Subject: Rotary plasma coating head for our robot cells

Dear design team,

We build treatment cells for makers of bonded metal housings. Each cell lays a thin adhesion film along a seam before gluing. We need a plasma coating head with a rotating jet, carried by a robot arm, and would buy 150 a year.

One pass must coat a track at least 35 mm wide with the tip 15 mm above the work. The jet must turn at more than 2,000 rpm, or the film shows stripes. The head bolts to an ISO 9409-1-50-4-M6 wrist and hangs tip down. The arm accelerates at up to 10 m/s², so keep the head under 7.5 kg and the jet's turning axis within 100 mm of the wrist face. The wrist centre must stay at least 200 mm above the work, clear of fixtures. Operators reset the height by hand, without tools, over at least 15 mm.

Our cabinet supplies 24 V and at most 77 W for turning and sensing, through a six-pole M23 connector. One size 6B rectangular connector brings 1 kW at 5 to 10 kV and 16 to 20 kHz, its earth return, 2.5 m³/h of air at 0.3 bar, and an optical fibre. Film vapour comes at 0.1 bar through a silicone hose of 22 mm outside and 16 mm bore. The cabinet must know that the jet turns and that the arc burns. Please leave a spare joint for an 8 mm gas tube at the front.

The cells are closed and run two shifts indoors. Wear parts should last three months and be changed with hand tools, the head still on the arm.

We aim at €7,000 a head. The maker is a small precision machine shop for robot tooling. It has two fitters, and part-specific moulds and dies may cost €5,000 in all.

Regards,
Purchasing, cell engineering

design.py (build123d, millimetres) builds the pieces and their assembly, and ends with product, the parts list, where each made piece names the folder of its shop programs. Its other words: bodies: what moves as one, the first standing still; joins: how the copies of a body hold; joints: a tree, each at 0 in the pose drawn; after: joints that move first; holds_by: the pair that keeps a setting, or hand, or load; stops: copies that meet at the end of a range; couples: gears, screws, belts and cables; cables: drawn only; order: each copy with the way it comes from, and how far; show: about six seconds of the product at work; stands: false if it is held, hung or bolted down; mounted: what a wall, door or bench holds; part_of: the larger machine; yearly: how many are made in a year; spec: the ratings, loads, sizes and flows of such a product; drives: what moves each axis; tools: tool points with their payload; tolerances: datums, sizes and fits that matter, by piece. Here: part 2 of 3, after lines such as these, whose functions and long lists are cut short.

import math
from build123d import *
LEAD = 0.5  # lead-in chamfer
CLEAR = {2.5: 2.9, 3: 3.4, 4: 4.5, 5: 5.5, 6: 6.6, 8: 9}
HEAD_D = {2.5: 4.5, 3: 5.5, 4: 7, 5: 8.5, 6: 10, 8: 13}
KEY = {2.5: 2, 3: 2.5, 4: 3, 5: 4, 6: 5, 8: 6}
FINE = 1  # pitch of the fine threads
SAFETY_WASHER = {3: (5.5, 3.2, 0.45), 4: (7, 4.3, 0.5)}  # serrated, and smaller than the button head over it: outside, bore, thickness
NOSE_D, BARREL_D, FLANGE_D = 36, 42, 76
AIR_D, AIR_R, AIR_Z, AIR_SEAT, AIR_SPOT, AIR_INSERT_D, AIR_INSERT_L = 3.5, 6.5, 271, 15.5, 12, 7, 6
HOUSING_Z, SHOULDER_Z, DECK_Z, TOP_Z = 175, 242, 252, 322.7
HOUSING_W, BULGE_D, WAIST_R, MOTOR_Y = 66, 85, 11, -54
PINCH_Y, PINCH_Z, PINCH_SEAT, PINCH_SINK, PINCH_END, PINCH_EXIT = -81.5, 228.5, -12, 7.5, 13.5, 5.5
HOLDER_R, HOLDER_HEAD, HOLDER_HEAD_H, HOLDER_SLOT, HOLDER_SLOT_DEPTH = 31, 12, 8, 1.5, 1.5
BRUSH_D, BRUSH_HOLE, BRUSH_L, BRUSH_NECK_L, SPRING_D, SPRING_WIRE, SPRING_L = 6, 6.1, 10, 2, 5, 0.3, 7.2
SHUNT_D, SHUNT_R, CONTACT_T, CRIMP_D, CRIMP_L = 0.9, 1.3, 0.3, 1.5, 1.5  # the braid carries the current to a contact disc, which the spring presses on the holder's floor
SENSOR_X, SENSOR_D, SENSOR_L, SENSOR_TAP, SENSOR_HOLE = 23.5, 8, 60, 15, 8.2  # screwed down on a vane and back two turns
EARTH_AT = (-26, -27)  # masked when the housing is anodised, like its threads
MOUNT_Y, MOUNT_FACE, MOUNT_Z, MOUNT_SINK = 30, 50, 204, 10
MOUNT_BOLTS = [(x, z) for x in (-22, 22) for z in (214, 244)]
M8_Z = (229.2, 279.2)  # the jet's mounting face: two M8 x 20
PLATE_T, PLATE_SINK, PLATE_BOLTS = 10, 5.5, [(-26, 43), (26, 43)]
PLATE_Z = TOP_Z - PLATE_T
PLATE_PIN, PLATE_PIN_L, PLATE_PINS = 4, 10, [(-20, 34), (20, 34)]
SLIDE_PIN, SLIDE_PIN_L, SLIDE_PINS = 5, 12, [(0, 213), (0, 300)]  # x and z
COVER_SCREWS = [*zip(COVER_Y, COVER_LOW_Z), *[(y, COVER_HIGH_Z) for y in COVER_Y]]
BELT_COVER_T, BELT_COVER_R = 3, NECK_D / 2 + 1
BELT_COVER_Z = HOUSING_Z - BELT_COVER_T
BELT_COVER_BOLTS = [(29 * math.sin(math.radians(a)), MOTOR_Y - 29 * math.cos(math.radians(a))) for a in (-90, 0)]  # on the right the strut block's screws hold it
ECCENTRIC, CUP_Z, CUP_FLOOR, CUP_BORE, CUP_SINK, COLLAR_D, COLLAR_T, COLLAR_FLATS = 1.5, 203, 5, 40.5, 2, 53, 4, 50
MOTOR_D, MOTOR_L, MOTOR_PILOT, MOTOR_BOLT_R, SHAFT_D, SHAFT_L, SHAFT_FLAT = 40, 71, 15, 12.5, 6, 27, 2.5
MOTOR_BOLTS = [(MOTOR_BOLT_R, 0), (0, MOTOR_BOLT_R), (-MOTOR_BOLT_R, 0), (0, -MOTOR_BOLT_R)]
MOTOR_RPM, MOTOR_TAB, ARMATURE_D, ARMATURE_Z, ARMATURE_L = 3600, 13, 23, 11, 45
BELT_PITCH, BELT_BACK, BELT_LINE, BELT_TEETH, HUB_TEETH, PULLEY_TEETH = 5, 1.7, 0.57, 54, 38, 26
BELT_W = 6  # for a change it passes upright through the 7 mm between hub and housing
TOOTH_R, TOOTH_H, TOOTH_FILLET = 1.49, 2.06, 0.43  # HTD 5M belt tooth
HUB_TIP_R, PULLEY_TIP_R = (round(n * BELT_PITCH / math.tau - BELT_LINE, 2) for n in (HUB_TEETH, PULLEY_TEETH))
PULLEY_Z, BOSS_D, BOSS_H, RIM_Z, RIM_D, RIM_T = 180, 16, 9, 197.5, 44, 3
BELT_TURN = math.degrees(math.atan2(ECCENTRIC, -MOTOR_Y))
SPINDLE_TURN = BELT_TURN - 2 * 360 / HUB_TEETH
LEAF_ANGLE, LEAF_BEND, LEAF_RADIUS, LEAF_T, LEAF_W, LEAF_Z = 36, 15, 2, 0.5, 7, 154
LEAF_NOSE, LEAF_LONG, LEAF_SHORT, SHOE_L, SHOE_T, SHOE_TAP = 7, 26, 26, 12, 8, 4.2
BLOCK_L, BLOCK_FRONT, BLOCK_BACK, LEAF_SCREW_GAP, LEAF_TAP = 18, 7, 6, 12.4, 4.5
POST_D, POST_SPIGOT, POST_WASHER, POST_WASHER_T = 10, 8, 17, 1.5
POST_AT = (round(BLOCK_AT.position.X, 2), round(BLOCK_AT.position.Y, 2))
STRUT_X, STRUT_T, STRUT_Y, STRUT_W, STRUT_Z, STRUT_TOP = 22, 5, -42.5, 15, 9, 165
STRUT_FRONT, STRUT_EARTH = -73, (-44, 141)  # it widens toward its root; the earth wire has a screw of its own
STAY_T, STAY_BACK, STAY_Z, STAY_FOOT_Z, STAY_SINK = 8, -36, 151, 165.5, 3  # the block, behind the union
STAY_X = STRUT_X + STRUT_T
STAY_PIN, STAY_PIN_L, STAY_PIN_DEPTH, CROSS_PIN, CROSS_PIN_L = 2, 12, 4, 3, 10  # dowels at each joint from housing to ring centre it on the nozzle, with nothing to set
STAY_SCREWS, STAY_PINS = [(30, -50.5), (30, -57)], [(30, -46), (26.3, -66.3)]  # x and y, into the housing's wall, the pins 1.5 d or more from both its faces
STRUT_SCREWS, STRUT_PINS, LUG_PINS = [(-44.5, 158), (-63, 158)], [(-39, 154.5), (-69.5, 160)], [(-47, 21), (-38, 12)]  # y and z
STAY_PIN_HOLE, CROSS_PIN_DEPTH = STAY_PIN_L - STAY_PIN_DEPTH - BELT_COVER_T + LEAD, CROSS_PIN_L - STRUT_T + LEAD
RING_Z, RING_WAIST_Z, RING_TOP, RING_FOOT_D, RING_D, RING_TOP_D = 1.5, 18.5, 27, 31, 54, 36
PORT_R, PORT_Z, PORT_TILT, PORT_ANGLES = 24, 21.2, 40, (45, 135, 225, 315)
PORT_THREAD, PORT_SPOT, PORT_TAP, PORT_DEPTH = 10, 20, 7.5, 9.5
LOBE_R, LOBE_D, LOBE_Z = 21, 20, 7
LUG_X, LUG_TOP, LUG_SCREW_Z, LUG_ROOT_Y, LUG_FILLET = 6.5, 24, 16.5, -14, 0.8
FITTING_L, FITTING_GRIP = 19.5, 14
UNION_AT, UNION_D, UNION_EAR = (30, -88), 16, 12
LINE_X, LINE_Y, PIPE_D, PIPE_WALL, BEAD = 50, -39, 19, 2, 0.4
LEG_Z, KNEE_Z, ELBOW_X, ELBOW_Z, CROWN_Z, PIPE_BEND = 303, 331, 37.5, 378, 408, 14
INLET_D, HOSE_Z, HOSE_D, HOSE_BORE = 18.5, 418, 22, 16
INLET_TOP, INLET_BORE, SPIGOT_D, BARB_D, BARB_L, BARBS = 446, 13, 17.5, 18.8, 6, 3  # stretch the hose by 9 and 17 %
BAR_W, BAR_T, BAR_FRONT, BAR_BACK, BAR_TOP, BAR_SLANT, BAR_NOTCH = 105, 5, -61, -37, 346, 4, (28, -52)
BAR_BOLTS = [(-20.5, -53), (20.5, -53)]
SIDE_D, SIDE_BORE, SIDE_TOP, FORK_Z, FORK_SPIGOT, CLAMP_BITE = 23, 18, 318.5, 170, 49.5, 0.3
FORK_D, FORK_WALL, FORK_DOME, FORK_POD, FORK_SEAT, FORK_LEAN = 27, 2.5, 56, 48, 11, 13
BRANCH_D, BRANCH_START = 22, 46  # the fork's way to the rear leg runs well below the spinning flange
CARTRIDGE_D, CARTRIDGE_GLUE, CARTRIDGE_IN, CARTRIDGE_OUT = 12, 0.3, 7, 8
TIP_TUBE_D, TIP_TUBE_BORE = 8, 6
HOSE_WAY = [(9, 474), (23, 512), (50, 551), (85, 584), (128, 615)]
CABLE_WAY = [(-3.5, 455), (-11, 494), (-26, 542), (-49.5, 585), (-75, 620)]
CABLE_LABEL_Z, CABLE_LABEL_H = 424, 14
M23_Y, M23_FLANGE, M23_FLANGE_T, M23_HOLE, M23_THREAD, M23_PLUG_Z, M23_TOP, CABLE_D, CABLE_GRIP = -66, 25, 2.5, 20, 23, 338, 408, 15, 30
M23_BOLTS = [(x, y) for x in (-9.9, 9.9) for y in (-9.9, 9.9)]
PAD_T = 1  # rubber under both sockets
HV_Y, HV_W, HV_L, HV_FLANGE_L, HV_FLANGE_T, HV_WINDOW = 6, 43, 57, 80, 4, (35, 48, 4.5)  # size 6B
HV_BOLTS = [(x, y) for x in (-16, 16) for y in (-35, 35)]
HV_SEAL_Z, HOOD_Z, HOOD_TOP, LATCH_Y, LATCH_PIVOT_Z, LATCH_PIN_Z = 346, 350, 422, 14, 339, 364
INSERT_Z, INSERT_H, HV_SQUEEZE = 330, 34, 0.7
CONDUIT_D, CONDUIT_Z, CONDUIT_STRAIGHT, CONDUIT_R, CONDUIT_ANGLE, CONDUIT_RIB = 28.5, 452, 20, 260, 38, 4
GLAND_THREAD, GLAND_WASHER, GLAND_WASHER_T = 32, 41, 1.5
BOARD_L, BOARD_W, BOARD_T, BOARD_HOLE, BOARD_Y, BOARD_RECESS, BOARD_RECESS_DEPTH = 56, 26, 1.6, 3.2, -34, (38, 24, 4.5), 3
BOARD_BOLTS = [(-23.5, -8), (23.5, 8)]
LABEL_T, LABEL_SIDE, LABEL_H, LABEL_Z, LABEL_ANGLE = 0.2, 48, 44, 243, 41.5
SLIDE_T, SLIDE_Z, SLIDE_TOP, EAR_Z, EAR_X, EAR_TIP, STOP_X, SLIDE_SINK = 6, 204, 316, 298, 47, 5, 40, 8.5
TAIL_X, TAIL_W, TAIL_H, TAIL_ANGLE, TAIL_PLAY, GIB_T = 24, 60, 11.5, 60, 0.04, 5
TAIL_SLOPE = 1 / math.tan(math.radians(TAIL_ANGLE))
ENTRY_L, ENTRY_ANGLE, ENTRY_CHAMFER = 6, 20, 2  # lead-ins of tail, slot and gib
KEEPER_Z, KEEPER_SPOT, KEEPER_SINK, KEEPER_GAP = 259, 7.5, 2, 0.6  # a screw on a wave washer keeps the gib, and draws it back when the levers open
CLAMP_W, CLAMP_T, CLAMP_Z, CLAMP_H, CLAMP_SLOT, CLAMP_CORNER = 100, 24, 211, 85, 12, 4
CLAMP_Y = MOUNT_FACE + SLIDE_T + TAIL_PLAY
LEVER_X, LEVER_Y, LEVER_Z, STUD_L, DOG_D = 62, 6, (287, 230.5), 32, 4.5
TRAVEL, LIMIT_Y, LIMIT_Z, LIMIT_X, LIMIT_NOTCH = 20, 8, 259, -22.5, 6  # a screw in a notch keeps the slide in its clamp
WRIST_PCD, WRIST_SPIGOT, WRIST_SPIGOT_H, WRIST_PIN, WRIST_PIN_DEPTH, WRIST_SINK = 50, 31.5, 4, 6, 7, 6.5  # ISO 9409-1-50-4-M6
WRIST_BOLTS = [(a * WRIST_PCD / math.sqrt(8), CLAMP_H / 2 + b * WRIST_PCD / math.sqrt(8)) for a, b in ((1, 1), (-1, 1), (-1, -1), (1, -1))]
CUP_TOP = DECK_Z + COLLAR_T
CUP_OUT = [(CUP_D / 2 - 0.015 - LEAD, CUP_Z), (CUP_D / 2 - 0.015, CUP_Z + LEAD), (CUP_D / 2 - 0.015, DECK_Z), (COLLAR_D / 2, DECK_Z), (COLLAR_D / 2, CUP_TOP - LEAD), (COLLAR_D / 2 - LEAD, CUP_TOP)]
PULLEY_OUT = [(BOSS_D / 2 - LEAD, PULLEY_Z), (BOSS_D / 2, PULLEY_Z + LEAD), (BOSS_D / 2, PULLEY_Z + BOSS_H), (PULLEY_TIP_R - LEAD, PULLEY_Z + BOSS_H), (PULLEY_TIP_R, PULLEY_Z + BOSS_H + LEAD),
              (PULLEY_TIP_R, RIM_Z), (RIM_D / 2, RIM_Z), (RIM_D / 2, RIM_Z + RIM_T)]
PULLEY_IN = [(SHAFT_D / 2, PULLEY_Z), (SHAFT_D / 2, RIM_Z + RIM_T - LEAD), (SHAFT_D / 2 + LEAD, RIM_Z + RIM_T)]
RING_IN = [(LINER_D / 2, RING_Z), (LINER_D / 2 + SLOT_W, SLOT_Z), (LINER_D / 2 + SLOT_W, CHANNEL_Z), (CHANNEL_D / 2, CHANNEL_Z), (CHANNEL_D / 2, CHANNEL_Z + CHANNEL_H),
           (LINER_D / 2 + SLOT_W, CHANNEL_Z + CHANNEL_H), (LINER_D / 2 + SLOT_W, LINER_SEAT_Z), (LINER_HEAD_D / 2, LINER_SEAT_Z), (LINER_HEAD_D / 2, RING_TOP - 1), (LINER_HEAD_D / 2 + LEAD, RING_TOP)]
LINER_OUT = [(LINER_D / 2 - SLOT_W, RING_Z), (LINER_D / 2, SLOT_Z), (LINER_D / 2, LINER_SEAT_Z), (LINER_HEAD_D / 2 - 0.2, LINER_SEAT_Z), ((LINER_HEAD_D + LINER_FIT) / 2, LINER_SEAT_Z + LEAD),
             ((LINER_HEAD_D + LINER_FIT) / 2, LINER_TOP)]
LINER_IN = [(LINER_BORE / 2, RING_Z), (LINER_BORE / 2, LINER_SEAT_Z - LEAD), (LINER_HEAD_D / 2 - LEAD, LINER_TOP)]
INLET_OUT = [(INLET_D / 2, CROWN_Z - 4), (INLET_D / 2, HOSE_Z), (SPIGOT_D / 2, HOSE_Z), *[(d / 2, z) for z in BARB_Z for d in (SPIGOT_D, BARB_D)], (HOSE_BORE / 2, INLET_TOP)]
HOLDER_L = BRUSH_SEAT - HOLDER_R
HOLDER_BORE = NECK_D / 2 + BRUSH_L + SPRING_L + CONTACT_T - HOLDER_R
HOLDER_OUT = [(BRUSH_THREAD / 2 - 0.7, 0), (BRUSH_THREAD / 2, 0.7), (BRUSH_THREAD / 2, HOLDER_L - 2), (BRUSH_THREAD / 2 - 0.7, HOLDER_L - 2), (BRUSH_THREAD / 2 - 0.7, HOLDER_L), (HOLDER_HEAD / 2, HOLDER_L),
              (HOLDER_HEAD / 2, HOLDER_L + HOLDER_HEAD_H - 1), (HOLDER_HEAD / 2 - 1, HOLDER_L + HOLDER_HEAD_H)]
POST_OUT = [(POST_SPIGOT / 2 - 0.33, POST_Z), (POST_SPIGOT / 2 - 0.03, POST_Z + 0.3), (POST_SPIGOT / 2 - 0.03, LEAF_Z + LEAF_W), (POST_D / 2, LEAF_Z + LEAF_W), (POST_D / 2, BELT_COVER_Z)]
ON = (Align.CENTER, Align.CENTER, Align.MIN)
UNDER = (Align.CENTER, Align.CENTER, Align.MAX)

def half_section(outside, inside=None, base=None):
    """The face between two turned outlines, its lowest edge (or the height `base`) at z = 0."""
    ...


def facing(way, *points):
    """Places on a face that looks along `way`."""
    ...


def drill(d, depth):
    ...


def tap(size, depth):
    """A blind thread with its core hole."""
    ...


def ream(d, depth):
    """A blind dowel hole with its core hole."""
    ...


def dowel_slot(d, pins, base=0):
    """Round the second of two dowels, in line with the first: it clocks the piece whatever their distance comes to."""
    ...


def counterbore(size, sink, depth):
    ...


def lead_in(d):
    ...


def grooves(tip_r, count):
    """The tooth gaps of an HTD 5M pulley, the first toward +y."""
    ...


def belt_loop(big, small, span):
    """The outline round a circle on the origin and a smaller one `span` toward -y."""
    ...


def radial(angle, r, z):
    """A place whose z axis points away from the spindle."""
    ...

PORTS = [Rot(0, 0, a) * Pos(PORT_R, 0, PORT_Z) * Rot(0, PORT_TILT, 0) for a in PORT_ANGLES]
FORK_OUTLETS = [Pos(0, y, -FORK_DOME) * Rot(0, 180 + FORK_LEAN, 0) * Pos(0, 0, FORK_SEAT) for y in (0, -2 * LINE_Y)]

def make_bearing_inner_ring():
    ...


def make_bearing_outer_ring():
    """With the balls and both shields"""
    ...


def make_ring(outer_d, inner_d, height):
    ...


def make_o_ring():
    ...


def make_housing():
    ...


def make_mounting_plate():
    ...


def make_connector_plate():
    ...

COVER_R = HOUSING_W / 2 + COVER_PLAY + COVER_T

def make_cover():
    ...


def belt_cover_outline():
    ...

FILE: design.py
def make_belt_cover():
    with BuildPart() as cover:
        extrude(belt_cover_outline(), BELT_COVER_T)
    return cover.part


# The drive

def make_eccentric_cup():
    high = CUP_TOP - CUP_Z
    with BuildPart() as cup:
        revolve(half_section(CUP_OUT), Axis.Z)
        with Locations((ECCENTRIC, 0, high)):
            drill(CUP_BORE, high - CUP_FLOOR)
            drill(MOTOR_PILOT, high)
            lead_in(CUP_BORE)
        with Locations(*[(side * (COLLAR_FLATS / 2 + 5), 0, high) for side in (-1, 1)]):  # for a spanner from the front
            Box(10, COLLAR_D, COLLAR_T, align=UNDER, mode=Mode.SUBTRACT)
        with facing((0, 0, -1), *[(ECCENTRIC + x, y, 0) for x, y in MOTOR_BOLTS]):
            counterbore(3, CUP_SINK, CUP_FLOOR)
    return cup.part


def make_motor():
    with BuildPart() as motor:
        Cylinder(MOTOR_D / 2, MOTOR_L, align=ON)
        chamfer(motor.edges().filter_by(GeomType.CIRCLE), LEAD)
        Cylinder(MOTOR_PILOT / 2 - 0.01, 2, align=UNDER)
        with Locations(*[(side * MOTOR_TAB, 0, MOTOR_L) for side in (-1, 1)]):
            Box(0.8, 4.8, 6, align=ON)
        with facing((0, 0, -1), (0, 0, -2)):
            drill(SHAFT_D + 0.06, MOTOR_L - 2)
        with Locations((0, 0, ARMATURE_Z - 1)):
            Cylinder(ARMATURE_D / 2 + 0.5, ARMATURE_L + 2, align=ON, mode=Mode.SUBTRACT)
        with facing((0, 0, -1), *[(x, y, 0) for x, y in MOTOR_BOLTS]):
            drill(3, 6.5)
    return motor.part


def make_motor_rotor():
    with BuildPart() as shaft:
        with Locations((0, 0, -SHAFT_L)):
            Cylinder(SHAFT_D / 2 - 0.005, SHAFT_L + MOTOR_L - 5, align=ON)
        chamfer(shaft.edges().filter_by(GeomType.CIRCLE), LEAD)
        with Locations((0, 0, ARMATURE_Z)):
            Cylinder(ARMATURE_D / 2, ARMATURE_L, align=ON)
        with Locations((SHAFT_FLAT, 0, -SHAFT_L)):
            Box(SHAFT_D, SHAFT_D, 15, align=(Align.MIN, Align.CENTER, Align.MIN), mode=Mode.SUBTRACT)
    return shaft.part


def make_motor_pulley():
    with BuildPart() as pulley:
        revolve(half_section(PULLEY_OUT, PULLEY_IN), Axis.Z)
        extrude(Pos(0, 0, BOSS_H) * grooves(PULLEY_TIP_R, PULLEY_TEETH), RIM_Z - PULLEY_Z - BOSS_H, mode=Mode.SUBTRACT)
        with Locations(radial(0, BOSS_D / 2, BOSS_H / 2)):
            drill(4, BOSS_D / 2)
    return pulley.part


def make_belt():
    span = math.hypot(ECCENTRIC, MOTOR_Y)
    line = belt_loop(HUB_TIP_R + BELT_LINE, PULLEY_TIP_R + BELT_LINE, span).wire()
    first = line.param_at_point((0, HUB_TIP_R + BELT_LINE, 0))
    teeth = []
    for k in range(BELT_TEETH):
        u = (first + k / BELT_TEETH) % 1
        inward = (line % u).rotate(Axis.Z, 90)
        teeth.append(line @ u + inward * (BELT_LINE + TOOTH_H - TOOTH_R) * math.copysign(1, inward.dot(Vector(0, -span / 2) - line @ u)))
    with BuildPart() as belt:
        with BuildSketch() as section:
            add(belt_loop(HUB_TIP_R + BELT_BACK, PULLEY_TIP_R + BELT_BACK, span))
            add(belt_loop(HUB_TIP_R, PULLEY_TIP_R, span), mode=Mode.SUBTRACT)
            with Locations(*teeth):
                Circle(TOOTH_R)
            fillet([v for e in section.edges().filter_by(GeomType.CIRCLE) if abs(e.radius - TOOTH_R) < 0.01 for v in e.vertices()], TOOTH_FILLET)
        extrude(amount=BELT_W)
    return belt.part


def make_rotation_sensor():
    with BuildPart() as sensor:
        Cylinder(SENSOR_D / 2, SENSOR_L, align=ON)
        chamfer(sensor.edges().filter_by(GeomType.CIRCLE), 0.3)
    return sensor.part


def make_terminal_board():
    with BuildPart() as board:
        Box(BOARD_L, BOARD_W, BOARD_T, align=ON)
        with Locations(*BOARD_BOLTS):
            Hole(BOARD_HOLE / 2)
    return board.part


# Earthing

def make_brush_holder():
    with BuildPart() as holder:
        revolve(half_section(HOLDER_OUT), Axis.Z)
        with facing((0, 0, -1), (0, 0, 0)):
            drill(BRUSH_HOLE, HOLDER_BORE)
            lead_in(BRUSH_HOLE)
        with Locations((0, 0, HOLDER_L + HOLDER_HEAD_H)):
            Box(HOLDER_HEAD, HOLDER_SLOT, HOLDER_SLOT_DEPTH, align=UNDER, mode=Mode.SUBTRACT)
    return holder.part


def make_side_brush():
    """The spring's end coil grips its neck."""
    with BuildPart() as brush:
        Cylinder(BRUSH_D / 2, BRUSH_L, align=ON)
        Cylinder(SPRING_D / 2 - SPRING_WIRE, BRUSH_L + BRUSH_NECK_L, align=ON)
    return brush.part


def make_brush_shunt():
    """From the brush's neck into its contact's barrel, with 6 mm of slack for wear."""
    free = SPRING_L - BRUSH_NECK_L - CRIMP_L
    turn = [Vector(0, SHUNT_R, free * (k + 4) / 12).rotate(Axis.Z, 45 + 67.5 * k) for k in range(5)]
    with BuildPart() as shunt:
        with BuildLine() as path:
            Spline((0, SHUNT_R, 0), *turn, (0, SHUNT_R, free), tangents=((0, 0, 1), (0, 0, 1)), tangent_scalars=(1.5, 1.5))
            Line((0, SHUNT_R, free), (0, SHUNT_R, free + CRIMP_L))
        with BuildSketch():
            with Locations((0, SHUNT_R)):
                Circle(SHUNT_D / 2)
        sweep(path=path.line)
    return shunt.part


def make_brush_contact():
    """Its origin is on the spring's seat; the barrel stands inside the spring."""
    with BuildPart() as contact:
        Cylinder(BRUSH_D / 2, CONTACT_T, align=ON)
        with Locations((0, SHUNT_R, 0)):
            Cylinder(CRIMP_D / 2, CRIMP_L, align=UNDER)
            Hole(SHUNT_D / 2)
    return contact.part


def make_brush_spring():
    return make_ring(SPRING_D, SPRING_D - 2 * SPRING_WIRE, SPRING_L)


def make_brush_post():
    with BuildPart() as post:
        revolve(half_section(POST_OUT), Axis.Z)
        Hole(2)
    return post.part


def leaf_holder_outline():
    with BuildSketch() as outline:
        with Locations((0, -BLOCK_FRONT)):
            Rectangle(BLOCK_L, BLOCK_FRONT + BLOCK_BACK, align=(Align.CENTER, Align.MIN))
        chamfer(outline.vertices().group_by(Axis.Y)[-1], 2)
    return outline.sketch


def make_leaf_holder():
    with BuildPart() as block:
        extrude(leaf_holder_outline(), LEAF_W)
        Hole(POST_SPIGOT / 2)
        with facing((0, -1, 0), *[(side * LEAF_SCREW_GAP / 2, -BLOCK_FRONT, LEAF_W / 2) for side in (-1, 1)]):
            tap(2.5, LEAF_TAP)
    return block.part


def make_brush_leaf():
    """Its origin is on its inner face, behind the brush."""
    knee = Pos(LEAF_LONG, -LEAF_RADIUS - LEAF_T) * Rot(0, 0, -LEAF_BEND) * Pos(0, LEAF_RADIUS)
    with BuildPart() as leaf:
        with BuildSketch():
            with Locations((-LEAF_NOSE, 0)):
                Rectangle(LEAF_NOSE + LEAF_LONG, LEAF_T, align=(Align.MIN, Align.MAX))
            with Locations(knee):
                Rectangle(LEAF_SHORT, LEAF_T, align=Align.MIN)
            with BuildLine():
                arcs = [CenterArc((LEAF_LONG, -LEAF_RADIUS - LEAF_T), r, 90, -LEAF_BEND) for r in (LEAF_RADIUS, LEAF_RADIUS + LEAF_T)]
                for end in (0, 1):
                    Line(arcs[0] @ end, arcs[1] @ end)
            make_face()
        extrude(amount=LEAF_W, dir=(0, 0, 1))
        with facing((0, 1, 0), (0, 0, LEAF_W / 2)):
            Hole(CLEAR[3] / 2, 1)
        with Locations(*[knee * Pos(LEAF_SHORT - BLOCK_L / 2 + side * LEAF_SCREW_GAP / 2, 0, LEAF_W / 2) * Rot(90, 0, 0) for side in (-1, 1)]):
            Hole(CLEAR[2.5] / 2, 1)
    return leaf.part


def make_rounded_brush():
    with BuildPart() as brush:
        Box(SHOE_L, SHOE_T + 1, LEAF_W, align=(Align.CENTER, Align.MIN, Align.MIN))
        with Locations((0, SHOE_T + FLANGE_D / 2, 0)):
            Hole(FLANGE_D / 2, LEAF_W)
        with facing((0, -1, 0), (0, 0, LEAF_W / 2)):
            drill(3, SHOE_TAP)
    return brush.part


LUG_T = 0.8


def make_ring_terminal(size):
    """Its barrel points toward +x."""
    with BuildPart() as terminal:
        with BuildSketch():
            Circle(size - 0.5)
            Rectangle(8, 3.5, align=(Align.MIN, Align.CENTER))
            Circle(size / 2 + 0.15, mode=Mode.SUBTRACT)
        extrude(amount=LUG_T)
        with facing((1, 0, 0), (6, 0, 2)):
            Cylinder(2, 6, align=ON)
        with facing((1, 0, 0), (12, 0, 2)):
            drill(2.6, 3)
    return terminal.part


# The coating attachment

def make_strut_block():
    """Its origin lies on the spindle's axis, at the block's underside."""
    high = BELT_COVER_Z - STAY_Z
    with BuildPart() as block:
        with Locations((STRUT_X, STRUT_FRONT, 0)):
            Box(STRUT_T + STAY_T, STAY_BACK - STRUT_FRONT, high, align=Align.MIN)
            Box(STRUT_T, STAY_BACK - STRUT_FRONT, STAY_FOOT_Z - STAY_Z, align=Align.MIN, mode=Mode.SUBTRACT)
        with facing((1, 0, 0), *[(STAY_X + STAY_T, y, z - STAY_Z) for y, z in STRUT_SCREWS]):
            counterbore(4, STAY_SINK, STAY_T)
        with facing((1, 0, 0), (STAY_X + STAY_T, STRUT_PINS[0][0], STRUT_PINS[0][1] - STAY_Z)):
            drill(CROSS_PIN, STAY_T)
        extrude(Plane.YZ.offset(STAY_X) * dowel_slot(CROSS_PIN, STRUT_PINS, STAY_Z), CROSS_PIN_DEPTH, dir=(1, 0, 0), mode=Mode.SUBTRACT)
        with Locations(*[(x, y, high) for x, y in STAY_SCREWS]):
            drill(CLEAR[3], high)
        with Locations(*[(x, y, high) for x, y in STAY_PINS]):
            ream(STAY_PIN, STAY_PIN_DEPTH)
    return block.part


def strut_outline():
    """Flat: its x is the head's y, its y the height."""
    front, back = STRUT_Y - STRUT_W / 2, STRUT_Y + STRUT_W / 2
    with BuildSketch() as outline:
        Polygon((front, STRUT_Z), (back, STRUT_Z), (back, STRUT_TOP), (STRUT_FRONT, STRUT_TOP), (STRUT_FRONT, STAY_Z), (front, LUG_TOP), align=None)
        fillet(outline.vertices(), 1)
        with Locations((STRUT_Y, LUG_SCREW_Z)):
            Circle(CLEAR[5] / 2, mode=Mode.SUBTRACT)
    return outline.sketch


def make_strut():
    with BuildPart() as strut:
        extrude(strut_outline(), STRUT_T)
        for d, places in ((CROSS_PIN, STRUT_PINS + LUG_PINS), (4, STRUT_SCREWS), (5, [STRUT_EARTH])):
            with Locations(*places):
                Hole(d / 2)
    return strut.part


def ring_casting():
    """The tip ring as cast, its origin at the nozzle's tip."""
    front, back = STRUT_Y - STRUT_W / 2, STRUT_Y + STRUT_W / 2
    with BuildPart() as ring:
        revolve(half_section([(RING_FOOT_D / 2, RING_Z), (RING_D / 2, RING_WAIST_Z), (RING_TOP_D / 2, RING_TOP)], base=0), Axis.Z)
        lobe = half_section([(1.5, LOBE_Z), (LOBE_D / 2, RING_WAIST_Z), (LOBE_D / 2 - 6, RING_WAIST_Z + 7)], base=0)
        for angle in PORT_ANGLES:
            place = Rot(0, 0, angle) * Pos(LOBE_R, 0, 0)
            revolve(place * Rot(0, 0, 180) * lobe, Axis(place.position, (0, 0, 1)))
        with BuildSketch(Plane.YZ.offset(LUG_X)):
            Polygon((front, STRUT_Z), (LUG_ROOT_Y, STRUT_Z), (LUG_ROOT_Y, RING_WAIST_Z), (back + 8, RING_WAIST_Z), (back - 3, LUG_TOP), (front, LUG_TOP), align=None)
        extrude(amount=STRUT_X - LUG_X)
        under = ring.edges().filter_by(GeomType.CIRCLE).filter_by_position(Axis.Z, STRUT_Z - 0.1, STRUT_Z + 0.1)
        beside = ring.edges().filter_by(GeomType.HYPERBOLA).filter_by_position(Axis.X, 0, LUG_X + 0.1).sort_by(Axis.Z)[0]
        fillet([*under, beside], LUG_FILLET)
    return ring.part


def make_tip_ring():
    with BuildPart() as ring:
        add(ring_casting())
        revolve(half_section(RING_IN, base=0), Axis.Z, mode=Mode.SUBTRACT)
        with Locations(*PORTS):
            Cylinder(PORT_SPOT / 2, FITTING_L, align=ON, mode=Mode.SUBTRACT)
            drill(PORT_THREAD, PORT_TAP)
            drill(PORT_THREAD - FINE, PORT_DEPTH)
        with facing((1, 0, 0), (STRUT_X, STRUT_Y, LUG_SCREW_Z)):
            drill(5, STRUT_X - LUG_X)
        with facing((1, 0, 0), (STRUT_X, *LUG_PINS[0])):
            ream(CROSS_PIN, CROSS_PIN_DEPTH)
        extrude(Plane.YZ.offset(STRUT_X) * dowel_slot(CROSS_PIN, LUG_PINS), CROSS_PIN_DEPTH, dir=(-1, 0, 0), mode=Mode.SUBTRACT)
    return ring.part


def make_ring_liner():
    """Bronze, which does not gall if a knock lays it on the nozzle."""
    with BuildPart() as liner:
        revolve(half_section(LINER_OUT, LINER_IN), Axis.Z)
    return liner.part


def pipe(points, d):
    """A round bar through the points, with rounded corners."""
    with BuildPart() as bar:
        with BuildLine() as path:
            FilletPolyline(*points, radius=PIPE_BEND)
        with BuildSketch(Plane(points[0], z_dir=(0, 0, 1))):
            Circle(d / 2)
        sweep(path=path.line)
    return bar.part


def make_manifold():
    """Its origin is on the connector plate, under the crown."""
    leg = [(LINE_X, 0, LEG_Z - TOP_Z), (LINE_X, 0, KNEE_Z - TOP_Z), (ELBOW_X, 0, ELBOW_Z - TOP_Z)]
    way = leg + [(0, 0, CROWN_Z - TOP_Z)] + [(-x, y, z) for x, y, z in leg[::-1]]
    with BuildPart() as manifold:
        with BuildSketch(Plane.XZ.offset(LINE_Y - BAR_BACK)) as bar:
            Rectangle(BAR_W, BAR_TOP - TOP_Z, align=(Align.CENTER, Align.MIN))
            with Locations((0, BAR_T)):
                RectangleRounded(BAR_W - 2 * BAR_T, BAR_W, BAR_T, align=(Align.CENTER, Align.MIN), mode=Mode.SUBTRACT)
            chamfer(bar.vertices().group_by(Axis.Y)[-1].sort_by(Axis.X)[1:3], BAR_SLANT)
        extrude(amount=BAR_BACK - BAR_FRONT)
        with Locations((0, BAR_NOTCH[1] - LINE_Y, 0)):
            Box(BAR_NOTCH[0], BAR_W, BAR_T, align=(Align.CENTER, Align.MAX, Align.MIN), mode=Mode.SUBTRACT)
        add(pipe(way, PIPE_D))
        revolve(half_section(INLET_OUT, base=TOP_Z), Axis.Z)
        with Locations(*[(side * LINE_X, 0, LEG_Z - TOP_Z + 1) for side in (-1, 1)]):
            Cone(PIPE_D / 2 - 0.2, PIPE_D / 2 + BEAD, 4, align=ON)
        add(pipe(way, PIPE_D - 2 * PIPE_WALL), mode=Mode.SUBTRACT)
        with Locations((0, 0, INLET_TOP - TOP_Z)):
            drill(INLET_BORE, INLET_TOP - INLET_OUT[0][1])
        with Locations(*[(x, y - LINE_Y, BAR_T) for x, y in BAR_BOLTS]):
            drill(CLEAR[4], BAR_T)
    return manifold.part


def make_right_fork():
    """Its origin is on the front leg, where the side tube ends."""
    r, room, spigot, span = FORK_D / 2, FORK_D / 2 - FORK_WALL, PIPE_D / 2, -2 * LINE_Y
    start, end = Vector(0, 0, -BRANCH_START), Vector(0, span, -FORK_POD - 1)
    with BuildPart() as fork:
        revolve(half_section([(0, -FORK_DOME - r), (r, -FORK_DOME, -r), (r, -1), (r - 1, 0), (spigot, 0), (spigot, FORK_SPIGOT - 5), (spigot + BEAD, FORK_SPIGOT - 5), (spigot - 0.3, FORK_SPIGOT)],
                             [(0, FORK_SPIGOT)], 0), Axis.Z)
        with BuildSketch(Plane.XZ.offset(-span)):
            with Locations((0, -(FORK_DOME + FORK_POD) / 2)):
                SlotCenterToCenter(FORK_DOME - FORK_POD, FORK_D, 90)
            split(bisect_by=Plane.YZ)
        revolve(axis=Axis((0, span, 0), (0, 0, 1)))
        with facing(end - start, start):
            Cylinder(BRANCH_D / 2, (end - start).length, align=ON)
            Cylinder(BRANCH_D / 2 - FORK_WALL, (end - start).length, align=ON, mode=Mode.SUBTRACT)
        revolve(half_section([(0, -FORK_POD - room), (room, -FORK_POD, -room), (room, -9), (spigot - PIPE_WALL, -3), (spigot - PIPE_WALL, FORK_SPIGOT)], [(0, FORK_SPIGOT)], 0), Axis.Z, mode=Mode.SUBTRACT)
        with Locations((0, span, -FORK_POD)):
            Sphere(room, mode=Mode.SUBTRACT)
        with Locations(*FORK_OUTLETS):
            Cylinder(r, r, align=ON, mode=Mode.SUBTRACT)
            drill(CARTRIDGE_D + CARTRIDGE_GLUE, FORK_SEAT + 1)
    return fork.part


def make_left_fork():
    with BuildPart() as fork:
        add(mirror(make_right_fork(), Plane.YZ, mode=Mode.PRIVATE))
    return fork.part


def make_side_tube():
    """Swollen at the top, over the manifold's spigot."""
    r, bore = SIDE_D / 2, SIDE_BORE / 2
    with BuildPart() as tube:
        revolve(half_section([(r, FORK_Z), (r, LEG_Z - 3), (r + BEAD, LEG_Z + 1), (r + BEAD, SIDE_TOP)], [(bore, FORK_Z), (bore, SIDE_TOP)]), Axis.Z)
    return tube.part


def make_hose_clamp(d=SIDE_D):
    """Closed on a hose of outside diameter d."""
    with BuildPart() as clamp:
        with BuildSketch():
            Circle(d / 2 + 2)
            with PolarLocations(d / 2 + 1.5, 2, -55, 110):
                RectangleRounded(5, 4, 0.8)
            with BuildSketch():
                SlotArc(CenterArc((0, 0), d / 2 + 2, -55, 110, mode=Mode.PRIVATE), 2.5)
            Circle(d / 2 - CLAMP_BITE, mode=Mode.SUBTRACT)
        extrude(amount=8.5)
    return clamp.part


def make_ring_fitting():
    with BuildPart() as fitting:
        revolve(half_section([(PORT_THREAD / 2 - LEAD, -6), (PORT_THREAD / 2, -5.5), (PORT_THREAD / 2, 0), (6.5, 0), (6.5, 7.5), (7.5, 7.5), (7.5, 14), (7, 15), (5.5, 15), (5.5, 17), (6.5, 17),
                              (6.5, FITTING_L - 0.7), (5.8, FITTING_L)], base=0), Axis.Z)
        with BuildSketch():
            RegularPolygon(8.5, 6, major_radius=False, rotation=30)
            Circle(9.5, mode=Mode.INTERSECT)
        extrude(amount=6)
        with Locations((0, 0, FITTING_L)):
            drill(TIP_TUBE_D, FITTING_GRIP)
        Hole(TIP_TUBE_BORE / 2)
    return fitting.part

def make_fork_cartridge():
    r = CARTRIDGE_D / 2
    with BuildPart() as cartridge:
        revolve(half_section([(r - LEAD, -CARTRIDGE_IN), (r, LEAD - CARTRIDGE_IN), (r, 0), (7.5, 0), (7.5, 3.5), (7, 4), (5.5, 4), (5.5, 5.5), (6.5, 5.5),
                              (6.5, CARTRIDGE_OUT - 0.7), (5.8, CARTRIDGE_OUT)], base=0), Axis.Z)
        with Locations((0, 0, CARTRIDGE_OUT)):
            drill(TIP_TUBE_D, FITTING_GRIP)
        Hole(TIP_TUBE_BORE / 2)
    return cartridge.part


def along(place, z):
    return (place * Pos(0, 0, z)).position


def make_tip_tube():
    """From the right fork's front leg to its port, its origin at the nozzle's tip."""
    outlet, port = Pos(LINE_X, LINE_Y, FORK_Z) * FORK_OUTLETS[0], PORTS[3]
    a, b, c, d = along(outlet, CARTRIDGE_OUT - FITTING_GRIP), along(outlet, CARTRIDGE_OUT + 1), along(port, FITTING_L + 1), along(port, FITTING_L - FITTING_GRIP)
    with BuildPart() as tube:
        with BuildLine() as path:
            Line(a, b)
            Spline(b, c, tangents=(b - a, d - c))
            Line(c, d)
        with BuildSketch(Plane(a, z_dir=b - a)):
            Circle(TIP_TUBE_D / 2)
            Circle(TIP_TUBE_BORE / 2, mode=Mode.SUBTRACT)
        sweep(path=path.line)
    return tube.part


def make_mirrored_tip_tube():
    with BuildPart() as tube:
        add(mirror(make_tip_tube(), Plane.YZ, mode=Mode.PRIVATE))
    return tube.part


def make_precursor_hose():
    straight = (0, 0, INLET_TOP - HOSE_Z + 1)
    with BuildPart() as hose:
        with BuildLine() as path:
            Line((0, 0, 0), straight)
            Spline(straight, *[(x, 0, z - HOSE_Z) for x, z in HOSE_WAY], tangents=((0, 0, 1), (0.83, 0, 0.55)))
        with BuildSketch():
            Circle(HOSE_D / 2)
            Circle(HOSE_BORE / 2, mode=Mode.SUBTRACT)
        sweep(path=path.line)
    return hose.part


def make_union_body():
    with BuildPart() as body:
        Cylinder(UNION_D / 2, 17)
        Cylinder(7, 24)
        Hole(4)
    return body.part


def make_union_collet():
    return make_ring(12, 8, 4.5)


def make_union_ring():
    with BuildPart() as ring:
        add(make_ring(15, 8, 2.2))
        fillet(ring.edges().filter_by(GeomType.CIRCLE).group_by(SortBy.RADIUS)[-1], 0.8)
    return ring.part


def make_label(outline, r):
    """A film on a cylinder about z, its middle toward -y. outline: (along the surface, up)."""
    fine = [(a[0] + (b[0] - a[0]) * k / 2, a[1] + (b[1] - a[1]) * k / 2) for a, b in zip(outline, outline[1:] + outline[:1]) for k in range(3)]
    seen = [(r * math.sin(s / r), z) for s, z in fine]
    with BuildPart() as label:
        with BuildSketch(Plane.XZ):
            with BuildLine():
                for k in range(0, len(seen), 3):
                    Spline(*seen[k:k + 3])
            make_face()
        extrude(amount=2 * r)
        Cylinder(r + LABEL_T, 4 * LABEL_H, mode=Mode.INTERSECT)
        Cylinder(r, 4 * LABEL_H, mode=Mode.SUBTRACT)
    return label.part


def make_warning_label():
    return make_label([(-LABEL_SIDE / 2, 0), (LABEL_SIDE / 2, 0), (0, LABEL_H)], COVER_R)


def make_tag(r):
    return make_label([(-10.5, 0), (10.5, 0), (10.5, 8.5), (-10.5, 8.5)], r)


# Connectors and lines

def make_motor_socket():
    high = M23_PLUG_Z - TOP_Z - PAD_T
    with BuildPart() as socket:
        with BuildSketch():
            RectangleRounded(M23_FLANGE, M23_FLANGE, 2.5)
            with Locations(*M23_BOLTS):
                Circle(CLEAR[2.5] / 2, mode=Mode.SUBTRACT)
        extrude(amount=M23_FLANGE_T)
        Cylinder(M23_THREAD / 2, high + 12, align=ON)
        Cylinder(M23_HOLE / 2 - 0.2, 9, align=UNDER)
        with Locations((0, 0, high + 12)):
            drill(19, 12)
    return socket.part


def make_motor_socket_gasket():
    with BuildPart() as gasket:
        with BuildSketch():
            RectangleRounded(M23_FLANGE, M23_FLANGE, 2.5)
            Circle(M23_HOLE / 2, mode=Mode.SUBTRACT)
            with Locations(*M23_BOLTS):
                Circle(CLEAR[2.5] / 2, mode=Mode.SUBTRACT)
        extrude(amount=PAD_T)
    return gasket.part


def make_motor_plug():
    high = M23_TOP - M23_PLUG_Z
    with BuildPart() as plug:
        revolve(half_section([(12.3, 0), (13, 0.7), (13, 20.3), (12.3, 21), (11.5, 21), (11.5, 21.5), (12.3, 21.5), (12.3, 49.5), (11.5, 49.5), (11.5, 50.3), (12.7, 50.3), (12.7, 64), (11.7, 65)],
                             [(M23_THREAD / 2, 0), (M23_THREAD / 2, 12), (9.3, 12), (9.3, 1), (0, 1), (0, 65)]), Axis.Z)
        with BuildSketch(Plane.XY.offset(65)):
            RegularPolygon(10.5, 6, major_radius=False)
            Circle(11.6, mode=Mode.INTERSECT)
        extrude(amount=high - 65)
        with Locations((0, 0, high)):
            drill(CABLE_D, CABLE_GRIP)
    return plug.part


def hv_outline(inset=0):
    with BuildSketch() as outline:
        RectangleRounded(HV_W - 2 * inset, HV_L - 2 * inset, 6 - inset)
    return outline.sketch


def latch_pins(z):
    with facing((1, 0, 0), *[(0, side * LATCH_Y, z) for side in (-1, 1)]):
        Cylinder(2, HV_W + 10)


def make_hv_base():
    base = TOP_Z + PAD_T
    with BuildPart() as socket:
        with BuildSketch():
            RectangleRounded(HV_W, HV_FLANGE_L, 4)
            with Locations(*HV_BOLTS):
                Circle(CLEAR[4] / 2, mode=Mode.SUBTRACT)
        extrude(amount=HV_FLANGE_T)
        extrude(hv_outline(), HV_SEAL_Z - base)
        latch_pins(LATCH_PIVOT_Z - base)
        extrude(hv_outline(3), HV_SEAL_Z - base, mode=Mode.SUBTRACT)
    return socket.part


def make_hv_gasket():
    with BuildPart() as gasket:
        with BuildSketch():
            RectangleRounded(HV_W, HV_FLANGE_L, 4)
            add(hv_outline(3), mode=Mode.SUBTRACT)
            with Locations(*HV_BOLTS):
                Circle(CLEAR[4] / 2, mode=Mode.SUBTRACT)
        extrude(amount=PAD_T)
    return gasket.part


def make_hv_seal():
    with BuildPart() as seal:
        extrude(hv_outline(-0.5) - hv_outline(3), (HOOD_Z - HV_SEAL_Z + HV_SQUEEZE) / 2, both=True)
    return seal.part


def make_hv_insert():
    with BuildPart() as insert:
        extrude(hv_outline(3), INSERT_H)
    return insert.part


def make_hv_hood():
    high = HOOD_TOP - HOOD_Z
    with BuildPart() as hood:
        extrude(hv_outline(), high)
        fillet(hood.edges().group_by(Axis.Z)[-1], 1.5)
        extrude(hv_outline(-0.7), 11)
        latch_pins(LATCH_PIN_Z - HOOD_Z)
        extrude(hv_outline(3), high - 8, mode=Mode.SUBTRACT)
        Hole(GLAND_THREAD / 2)
    return hood.part


def make_hv_latch():
    """Its origin is on its pivot; it closes toward +y."""
    side, rise, reach = HV_W / 2 + 2.5, LATCH_PIN_Z - LATCH_PIVOT_Z, LATCH_Y - HV_L / 2 - 1
    with BuildPart() as latch:
        with BuildSketch(Plane.YZ) as cheek:
            Polygon((6, -4), (6, rise + 8), (-5, rise + 8), (reach - 1.5, 22), (reach - 1.5, 12), (-5, -4), align=None)
            fillet(cheek.vertices().filter_by(lambda v: v.X > reach), 3)
            with Locations((0, 0), (0, rise)):
                Circle(2.02, mode=Mode.SUBTRACT)
        extrude(amount=side + 1.5, both=True)
        with Locations((0, reach, 0)):
            Box(2 * side, HV_L, 4 * rise, align=(Align.CENTER, Align.MIN, Align.CENTER), mode=Mode.SUBTRACT)
    return latch.part


def make_conduit_fitting():
    seat, neck = CONDUIT_Z - HOOD_TOP - GLAND_WASHER_T, GLAND_THREAD / 2
    with BuildPart() as fitting:
        revolve(half_section([(neck, -8), (neck, 0), (20, 0), (20, seat + 1), (21, seat + 1), (21, seat + 6), (19.5, seat + 6), (19.5, seat + 8), (21, seat + 8), (21, seat + 13), (19.5, seat + 13),
                              (19.5, seat + 15), (21, seat + 15), (21, seat + 17.5), (20, seat + 18.5)], base=0), Axis.Z)
        with BuildSketch():
            RegularPolygon(20.3, 8, major_radius=False)
        extrude(amount=seat)
        with Locations((0, 0, seat + 18.5)):
            drill(CONDUIT_D, 18.5)
        claw = seat + 2 * CONDUIT_RIB  # catches between two of the conduit's ribs
        revolve(half_section([(15, claw - 0.7), (15, claw + 0.7)], [(CONDUIT_D / 2 - 0.5, claw - 0.7), (CONDUIT_D / 2, claw + 0.7)], 0), Axis.Z)
        Hole(11.5)
    return fitting.part


def conduit_at(s):
    """The place `s` along the conduit from its lower end."""
    bend = max(s - CONDUIT_STRAIGHT, 0)
    return Pos(-CONDUIT_R, 0, s - bend) * Rot(0, -math.degrees(bend / CONDUIT_R), 0) * Pos(CONDUIT_R, 0, 0)


CONDUIT_L = CONDUIT_STRAIGHT + CONDUIT_R * math.radians(CONDUIT_ANGLE)


def make_conduit():
    root, bore = CONDUIT_D / 2 - 1.7, CONDUIT_D / 2 - 2.7
    with BuildPart() as conduit:
        with BuildLine() as path:
            Line((0, 0, 0), (0, 0, CONDUIT_STRAIGHT))
            TangentArc((0, 0, CONDUIT_STRAIGHT), conduit_at(CONDUIT_L).position, tangent=(0, 0, 1))
        with BuildSketch():
            Circle(root)
            Circle(bore, mode=Mode.SUBTRACT)
        sweep(path=path.line)
        with Locations(*[conduit_at(k * CONDUIT_RIB + 0.8) for k in range(int(CONDUIT_L / CONDUIT_RIB))]):
            add(make_ring(CONDUIT_D, root + bore, 2.4))
    return conduit.part


def motor_cable_way():
    with BuildLine() as path:
        Line((0, 0, -CABLE_GRIP), (0, 0, 2))
        Spline((0, 0, 2), *[(x, 0, z - M23_TOP) for x, z in CABLE_WAY], tangents=((0, 0, 1), (-0.63, 0, 0.78)))
    return path.wire()


def make_motor_cable():
    """The sheath and screen, from inside the plug."""
    with BuildPart() as sheath:
        with BuildSketch(Plane.XY.offset(-CABLE_GRIP)):
            Circle(CABLE_D / 2)
            Circle(CABLE_D / 2 - 2.5, mode=Mode.SUBTRACT)
        sweep(path=motor_cable_way())
    return sheath.part


def make_cable_label():
    way, start = motor_cable_way(), CABLE_LABEL_Z - M23_TOP + CABLE_GRIP
    under = way.trim(start / way.length, (start + CABLE_LABEL_H) / way.length)
    with BuildPart() as label:
        with BuildSketch(Plane(under @ 0, z_dir=under % 0)):
            Circle(CABLE_D / 2 + LABEL_T)
            Circle(CABLE_D / 2 + 0.02, mode=Mode.SUBTRACT)
        sweep(path=under)
    return label.part


def make_marker(d):
    with BuildPart() as marker:
        Cylinder(d / 2 + 1.2, 3)
        with BuildSketch():
            with Locations((-d / 2 - 3.9, 0)):
                RectangleRounded(6, 9, 1.5)
                RectangleRounded(4.4, 7.4, 0.7, mode=Mode.SUBTRACT)
        extrude(amount=21, both=True)
        Hole(d / 2)
    return marker.part


# The wrist clamp

def dovetail(left, right, deep):
    """Its mouth lies on the x axis; it widens toward +y."""
    with BuildSketch() as section:
        Polygon((left, 0), (right, 0), (right + deep * TAIL_SLOPE, deep), (left - deep * TAIL_SLOPE, deep), align=None)
    return section.sketch


def entry(x, y, z, side):
    """The place of a dovetail flank's lead-in: through (x, y, z), leaning toward `side` as it goes down."""
    return Pos(x, y, z) * Rot(0, -side * ENTRY_ANGLE, 0)


TAIL_ENTRIES = {side: entry(side * TAIL_X, SLIDE_T, ENTRY_L, -side) for side in (-1, 1)}


def slide_outline():
    """Seen from the front, y counting up from its lower end."""
    ear, top = EAR_Z - SLIDE_Z, SLIDE_TOP - SLIDE_Z
    right = [(HOUSING_W / 2, 0), (HOUSING_W / 2, 2 * ear - top), (EAR_X, ear - EAR_TIP), (EAR_X, ear + EAR_TIP), (HOUSING_W / 2, top)]
    with BuildSketch() as outline:
        Polygon(*right, *[(-x, z) for x, z in right[::-1]], align=None)
        fillet(outline.vertices().filter_by(lambda v: abs(v.Y - right[1][1]) < 0.01), 9)
    return outline.sketch


def limit_notch():
    """In the dovetail's left edge, seen like the slide's outline."""
    with BuildSketch() as notch:
        with Locations((LIMIT_X, LIMIT_Z - TRAVEL - 2 - SLIDE_Z)):
            RectangleRounded(16, TRAVEL + 4.5, 2.5, align=(Align.MAX, Align.MIN))
    return notch.sketch


def make_slide_plate():
    with BuildPart() as slide:
        extrude(Plane.XZ * slide_outline(), SLIDE_T, dir=(0, 1, 0))
        with BuildSketch():
            add(Pos(0, SLIDE_T) * dovetail(-TAIL_X, TAIL_X, TAIL_H))
            Rectangle(TAIL_W, TAIL_W, mode=Mode.INTERSECT)
        extrude(amount=SLIDE_TOP - SLIDE_Z)
        chamfer(slide.edges().group_by(Axis.Y)[-1].sort_by(Axis.Z)[0], ENTRY_CHAMFER)
        for side, place in TAIL_ENTRIES.items():
            with BuildSketch(Plane(place)):
                Polygon((0, 0), (side * TAIL_H, 0), (side * TAIL_H, TAIL_H), (side * TAIL_H * TAIL_SLOPE, TAIL_H), align=None)
            extrude(amount=3 * ENTRY_L, both=True, mode=Mode.SUBTRACT)
        extrude(Plane.XZ.offset(-SLIDE_T - TAIL_H) * limit_notch(), LIMIT_NOTCH, dir=(0, -1, 0), mode=Mode.SUBTRACT)
        with facing((0, 1, 0), *[(0, SLIDE_T + TAIL_H, z - SLIDE_Z) for z in M8_Z]):
            counterbore(8, SLIDE_SINK, SLIDE_T + TAIL_H)
        with facing((0, 1, 0), *[(side * STOP_X, SLIDE_T, EAR_Z - SLIDE_Z) for side in (-1, 1)]):
            drill(4, SLIDE_T)
        with facing((0, -1, 0), (SLIDE_PINS[0][0], 0, SLIDE_PINS[0][1] - SLIDE_Z)):
            ream(SLIDE_PIN, SLIDE_PIN_L / 2 + LEAD)
        extrude(Plane.XZ * dowel_slot(SLIDE_PIN, SLIDE_PINS, SLIDE_Z), SLIDE_PIN_L / 2 + LEAD, dir=(0, 1, 0), mode=Mode.SUBTRACT)
    return slide.part


SLOT_LEFT, SLOT_RIGHT = -TAIL_X - TAIL_PLAY - TAIL_PLAY * TAIL_SLOPE, TAIL_X + GIB_T + 0.3
SLOT_ENTRY, GIB_L = entry(SLOT_LEFT, 0, CLAMP_H - ENTRY_L, 1), CLAMP_H - ENTRY_CHAMFER


def make_clamp_body():
    with BuildPart() as clamp:
        Box(CLAMP_W, CLAMP_T, CLAMP_H, align=(Align.CENTER, Align.MIN, Align.MIN))
        fillet(clamp.edges().filter_by(Axis.Y), CLAMP_CORNER)
        extrude(dovetail(SLOT_LEFT, SLOT_RIGHT, CLAMP_SLOT), CLAMP_H, dir=(0, 0, 1), mode=Mode.SUBTRACT)
        extrude(SLOT_ENTRY * dovetail(0, TAIL_X, CLAMP_SLOT), 3 * ENTRY_L, both=True, mode=Mode.SUBTRACT)
        with BuildSketch(Plane.YZ):
            Polygon((0, GIB_L), (ENTRY_CHAMFER, CLAMP_H), (0, CLAMP_H), align=None)
        extrude(amount=CLAMP_W, both=True, mode=Mode.SUBTRACT)
        with facing((1, 0, 0), *[(CLAMP_W / 2, LEVER_Y, z - CLAMP_Z) for z in LEVER_Z]):
            drill(6, CLAMP_W / 2 - TAIL_X)
        with facing((1, 0, 0), (CLAMP_W / 2, LEVER_Y, KEEPER_Z - CLAMP_Z)):
            drill(KEEPER_SPOT, KEEPER_SINK)
            drill(CLEAR[3], CLAMP_W / 2 - TAIL_X)
        with facing((-1, 0, 0), (-CLAMP_W / 2, LIMIT_Y, LIMIT_Z - CLAMP_Z)):
            drill(4, CLAMP_W / 2 - TAIL_X)
        with facing((0, -1, 0), *[(x, CLAMP_SLOT, z) for x, z in WRIST_BOLTS]):
            counterbore(6, WRIST_SINK, CLAMP_T)
        with facing((0, 1, 0), (0, CLAMP_T, CLAMP_H / 2)):
            Cylinder(WRIST_SPIGOT / 2 - 0.01, WRIST_SPIGOT_H, align=ON)
        chamfer(clamp.edges().group_by(Axis.Y)[-1], LEAD)
        with facing((0, 1, 0), (0, CLAMP_T, CLAMP_H / 2 + WRIST_PCD / 2)):
            ream(WRIST_PIN, WRIST_PIN_DEPTH)
    return clamp.part


GIB_H, GIB_Y, GIB_DIMPLE = TAIL_H, 0.25, DOG_D + 0.2
GIB_X = TAIL_X + (GIB_Y + TAIL_PLAY) * TAIL_SLOPE + 0.02
GIB_SECTION = [(0, 0), (GIB_T, 0), (GIB_T + GIB_H * TAIL_SLOPE, GIB_H), (GIB_H * TAIL_SLOPE, GIB_H)]
GIB_SEAT, GIB_INWARD = LEVER_X - STUD_L - GIB_X, Vector(1, -TAIL_SLOPE).normalized()


def make_gib():
    with BuildPart() as gib:
        with BuildSketch():
            Polygon(*GIB_SECTION, align=None)
        extrude(amount=GIB_L)
        with BuildSketch(Plane((0, 0, GIB_L), x_dir=GIB_INWARD, z_dir=GIB_INWARD.cross(Vector(0, 0, 1)))):
            Polygon((0, 0), (0, -ENTRY_CHAMFER / TAIL_SLOPE), (ENTRY_CHAMFER, 0), align=None)
        extrude(amount=2 * GIB_H, both=True, mode=Mode.SUBTRACT)
        with facing((1, 0, 0), (GIB_SECTION[2][0], LEVER_Y - GIB_Y, KEEPER_Z - CLAMP_Z)):
            drill(3, GIB_SECTION[2][0])
        with facing((1, 0, 0), *[(GIB_SEAT, LEVER_Y - GIB_Y, z - CLAMP_Z) for z in LEVER_Z]):
            Cylinder(GIB_DIMPLE / 2, GIB_T, align=ON, mode=Mode.SUBTRACT)
    return gib.part


def make_lever_stud():
    with BuildPart() as stud:
        revolve(half_section([(DOG_D / 2, -STUD_L), (DOG_D / 2, 4.5 - STUD_L), (3, 5 - STUD_L), (3, 0), (5, 0), (5, 14), (2, 14), (2, 21), (3.8, 21), (3.8, 23.5), (3, 24.5)], base=0), Axis.Z)
    return stud.part


def make_lever_handle():
    """About z like its stud; the handle points toward -x."""
    rows = [(1, 17, 11, 11), (8, 20.5, 12.5, 10), (16, 25, 8.5, 8.5), (25, 27.8, 7, 7.5), (35, 29.2, 6, 6.5)]  # from the axis: height of the middle, depth, width
    with BuildPart() as handle:
        for out, z, deep, wide in rows:
            with BuildSketch(Plane((-out, 0, z), x_dir=(0, 0, 1), z_dir=(-1, 0, 0))):
                RectangleRounded(deep, wide, 2.6)
        loft()
        with Locations((-35.5, 0, 29)):
            Sphere(4.2)
        revolve(half_section([(6.5, 4), (7.25, 22), (6.3, 23)], base=0), Axis.Z)
        revolve(half_section([(5, 4), (5, 14), (2, 14), (2, 21), (3.8, 21), (3.8, 30)], base=0), Axis.Z, mode=Mode.SUBTRACT)
    return handle.part


# Standard parts

def shank(size, length):
    Cylinder(size / 2, length - 0.12 * size, align=UNDER)
    with Locations((0, 0, -length)):
        Cone(0.38 * size, size / 2, 0.12 * size, align=ON)


def hex_socket(across, top, depth):
    with BuildSketch(Plane.XY.offset(top)) as key:
        RegularPolygon(across / 2, 6, major_radius=False)
    return Solid.extrude(key.sketch.face(), (0, 0, -depth))


def make_cap_screw(size, length):
    with BuildPart() as screw:
        Cylinder(HEAD_D[size] / 2, size, align=ON)
        chamfer(screw.edges().group_by(Axis.Z)[-1], size / 12)
        shank(size, length)
        add(hex_socket(KEY[size], size, 0.55 * size), mode=Mode.SUBTRACT)
    return screw.part


def make_button_screw(size, length):
    r, high = 0.95 * size, 0.55 * size
    with BuildPart() as screw:
        revolve(half_section([(r, 0), (r, 0.08 * size), (0.4 * size, high, -1.1 * size)]), Axis.Z)
        shank(size, length)
        add(hex_socket(0.62 * size, high, 0.35 * size), mode=Mode.SUBTRACT)
    return screw.part


def make_set_screw(size, length):
    with BuildPart() as screw:
        shank(size, length)
        add(hex_socket(size / 2, 0, 0.39 * length), mode=Mode.SUBTRACT)
    return screw.part


def make_nut(size, across, high):
    with BuildPart() as nut:
        with BuildSketch():
            RegularPolygon(across / 2, 6, major_radius=False)
        extrude(amount=high)
        revolve(half_section([(across / 2, 0), (0.6 * across, 0.06 * across), (0.6 * across, high - 0.06 * across), (across / 2, high)]), Axis.Z, mode=Mode.INTERSECT)
        Hole(size / 2)
    return nut.part


def make_insert(size, length):
    with BuildPart() as insert:
        Cylinder(size / 2 + 0.5, length, align=UNDER)
        Hole(size / 2)
    return insert.part


def make_dowel(d, length):
    with BuildPart() as dowel:
        Cylinder(d / 2, length, align=ON)
        chamfer(dowel.edges().filter_by(GeomType.CIRCLE), d / 10)
    return dowel.part


def up(z, x=0, y=0):
    """A place at a height above the nozzle's tip."""
    return Pos(x, y, z)


DOWN, RIGHT, LEFT, FRONT, BACK = Rot(180, 0, 0), Rot(0, 90, 0), Rot(0, -90, 0), Rot(90, 0, 0), Rot(-90, 0, 0)
SPINDLE = Rot(0, 0, SPINDLE_TURN)
MOTOR = Pos(ECCENTRIC, MOTOR_Y)
ROTOR = MOTOR * Rot(0, 0, BELT_TURN)
BLOCK = Pos(*POST_AT) * Rot(0, 0, -LEAF_ANGLE - LEAF_BEND)
BOARD = up(PLATE_Z, 0, BOARD_Y) * DOWN
UNION = up(BELT_COVER_Z + BELT_COVER_T / 2, *UNION_AT)
EARTH_LUGS = [up(DECK_Z + k * LUG_T, *EARTH_AT) * Rot(0, 0, turn) for k, turn in enumerate((0, -95))]
POST_LUG = up(LEAF_Z - POST_WASHER_T, *POST_AT) * Rot(0, 0, -75) * DOWN
STRUT_LUG = Pos(STRUT_X, *STRUT_EARTH) * LEFT * Rot(0, 0, -90)
ELBOW = radial(180, AIR_SEAT, AIR_Z)
COVER_SEATS = [up(z, side * COVER_R, y) * way for side, way in ((-1, LEFT), (1, RIGHT)) for y, z in COVER_SCREWS]
CONDUIT = up(CONDUIT_Z, 0, HV_Y)
KEEPER = up(KEEPER_Z, CLAMP_W / 2 - KEEPER_SINK, CLAMP_Y + LEVER_Y) * RIGHT
LEVERS = [up(z, LEVER_X, CLAMP_Y + LEVER_Y) * RIGHT for z in LEVER_Z]
CARTRIDGES = [turn * up(FORK_Z, LINE_X, LINE_Y) * outlet for turn in (Rot(), Rot(0, 0, 180)) for outlet in FORK_OUTLETS]

if __name__ == "__main__":
    m4x12, m4x25, m3x10, m25x10 = make_cap_screw(4, 12), make_cap_screw(4, 25), make_cap_screw(3, 10), make_cap_screw(2.5, 10)
    b3x6, b3x8, b3x10, b4x10, safety3 = make_button_screw(3, 6), make_button_screw(3, 8), make_button_screw(3, 10), make_button_screw(4, 10), make_ring(*SAFETY_WASHER[3])
    m5x20, m5x12, m8x25, m6x12, m25x4, m3x30 = make_cap_screw(5, 20), make_cap_screw(5, 12), make_cap_screw(8, 25), make_cap_screw(6, 12), make_cap_screw(2.5, 4), make_cap_screw(3, 30)
    s3x3, washer3, washer4, terminal4 = make_set_screw(3, 3), make_ring(7, 3.2, 0.5), make_ring(9, 4.3, 0.8), make_ring_terminal(4)
    inner_ring, outer_ring, holder, side_brush, spring = make_bearing_inner_ring(), make_bearing_outer_ring(), make_brush_holder(), make_side_brush(), make_brush_spring()
    block_pin, cross_pin, plate_pin, slide_pin = make_dowel(STAY_PIN, STAY_PIN_L), make_dowel(CROSS_PIN, CROSS_PIN_L), make_dowel(PLATE_PIN, PLATE_PIN_L), make_dowel(SLIDE_PIN, SLIDE_PIN_L)
    side_tube, clamp, fitting, cartridge, o_ring, shunt, contact = make_side_tube(), make_hose_clamp(), make_ring_fitting(), make_fork_cartridge(), make_o_ring(), make_brush_shunt(), make_brush_contact()
    tip_tube, other_tube, label, latch = make_tip_tube(), make_mirrored_tip_tube(), make_warning_label(), make_hv_latch()
    collet, blue_ring, union_nut, stud, handle = make_union_collet(), make_union_ring(), make_nut(UNION_D, 19, 4), make_lever_stud(), make_lever_handle()
    upper_clamp = make_hose_clamp(SIDE_D + 2 * BEAD)
    assembly = Compound(children=[
        up(CLAMP_Z, 0, CLAMP_Y) * make_clamp_body(),  # Clamp body-1
        up(CLAMP_Z, GIB_X, CLAMP_Y + GIB_Y) * make_gib(),  # Gib-1
        KEEPER * washer3,  # Gib washer-1
        KEEPER * Pos(0, 0, KEEPER_GAP) * make_cap_screw(3, 20),  # Gib screw-1
        up(CLAMP_Z + CLAMP_H / 2 + WRIST_PCD / 2, 0, CLAMP_Y + CLAMP_T - WRIST_PIN_DEPTH) * BACK * make_dowel(WRIST_PIN, 12),  # Wrist dowel-1
        *[up(CLAMP_Z + z, x, CLAMP_Y + CLAMP_SLOT + WRIST_SINK) * FRONT * m6x12 for x, z in WRIST_BOLTS],  # Wrist screw
        *[place * stud for place in LEVERS],  # Lever stud
        *[place * handle for place in LEVERS],  # Lever handle
        up(SLIDE_Z, 0, MOUNT_FACE) * make_slide_plate(),  # Slide plate-1
        *[up(z, 0, MOUNT_FACE + SLIDE_T + TAIL_H - SLIDE_SINK) * BACK * m8x25 for z in M8_Z],  # Slide screw
        *[up(z, x, MOUNT_FACE - SLIDE_PIN_L / 2) * BACK * slide_pin for x, z in SLIDE_PINS],  # Slide pin
        *[up(EAR_Z, side * STOP_X, MOUNT_FACE) * FRONT * m4x12 for side in (-1, 1)],  # Stop screw
        up(LIMIT_Z, -CLAMP_W / 2, CLAMP_Y + LIMIT_Y) * LEFT * m4x25,  # Limit screw-1
        up(HOUSING_Z) * make_housing(),  # Housing-1
        up(PINCH_Z, PINCH_SEAT, PINCH_Y) * LEFT * m4x25,  # Pinch screw-1
        up(MOUNT_Z, 0, MOUNT_Y) * make_mounting_plate(),  # Mounting plate-1
        *[up(z, x, MOUNT_FACE - MOUNT_SINK) * BACK * m5x20 for x, z in MOUNT_BOLTS],  # Mounting screw
        up(PLATE_Z) * make_connector_plate(),  # Connector plate-1
        *[up(TOP_Z - PLATE_SINK, x, y) * m5x12 for x, y in PLATE_BOLTS],  # Plate screw
        *[up(PLATE_Z - PLATE_PIN_L / 2, x, y) * plate_pin for x, y in PLATE_PINS],  # Plate pin
        up(SHOULDER_Z) * make_cover(),  # Cover-1
        *[seat * safety3 for seat in COVER_SEATS],  # Cover lock washer
        *[seat * Pos(0, 0, SAFETY_WASHER[3][2]) * b3x6 for seat in COVER_SEATS],  # Cover screw
        up(BELT_COVER_Z) * make_belt_cover(),  # Belt cover-1
        *[up(BELT_COVER_Z, x, y) * DOWN * b3x10 for x, y in BELT_COVER_BOLTS],  # Belt cover screw
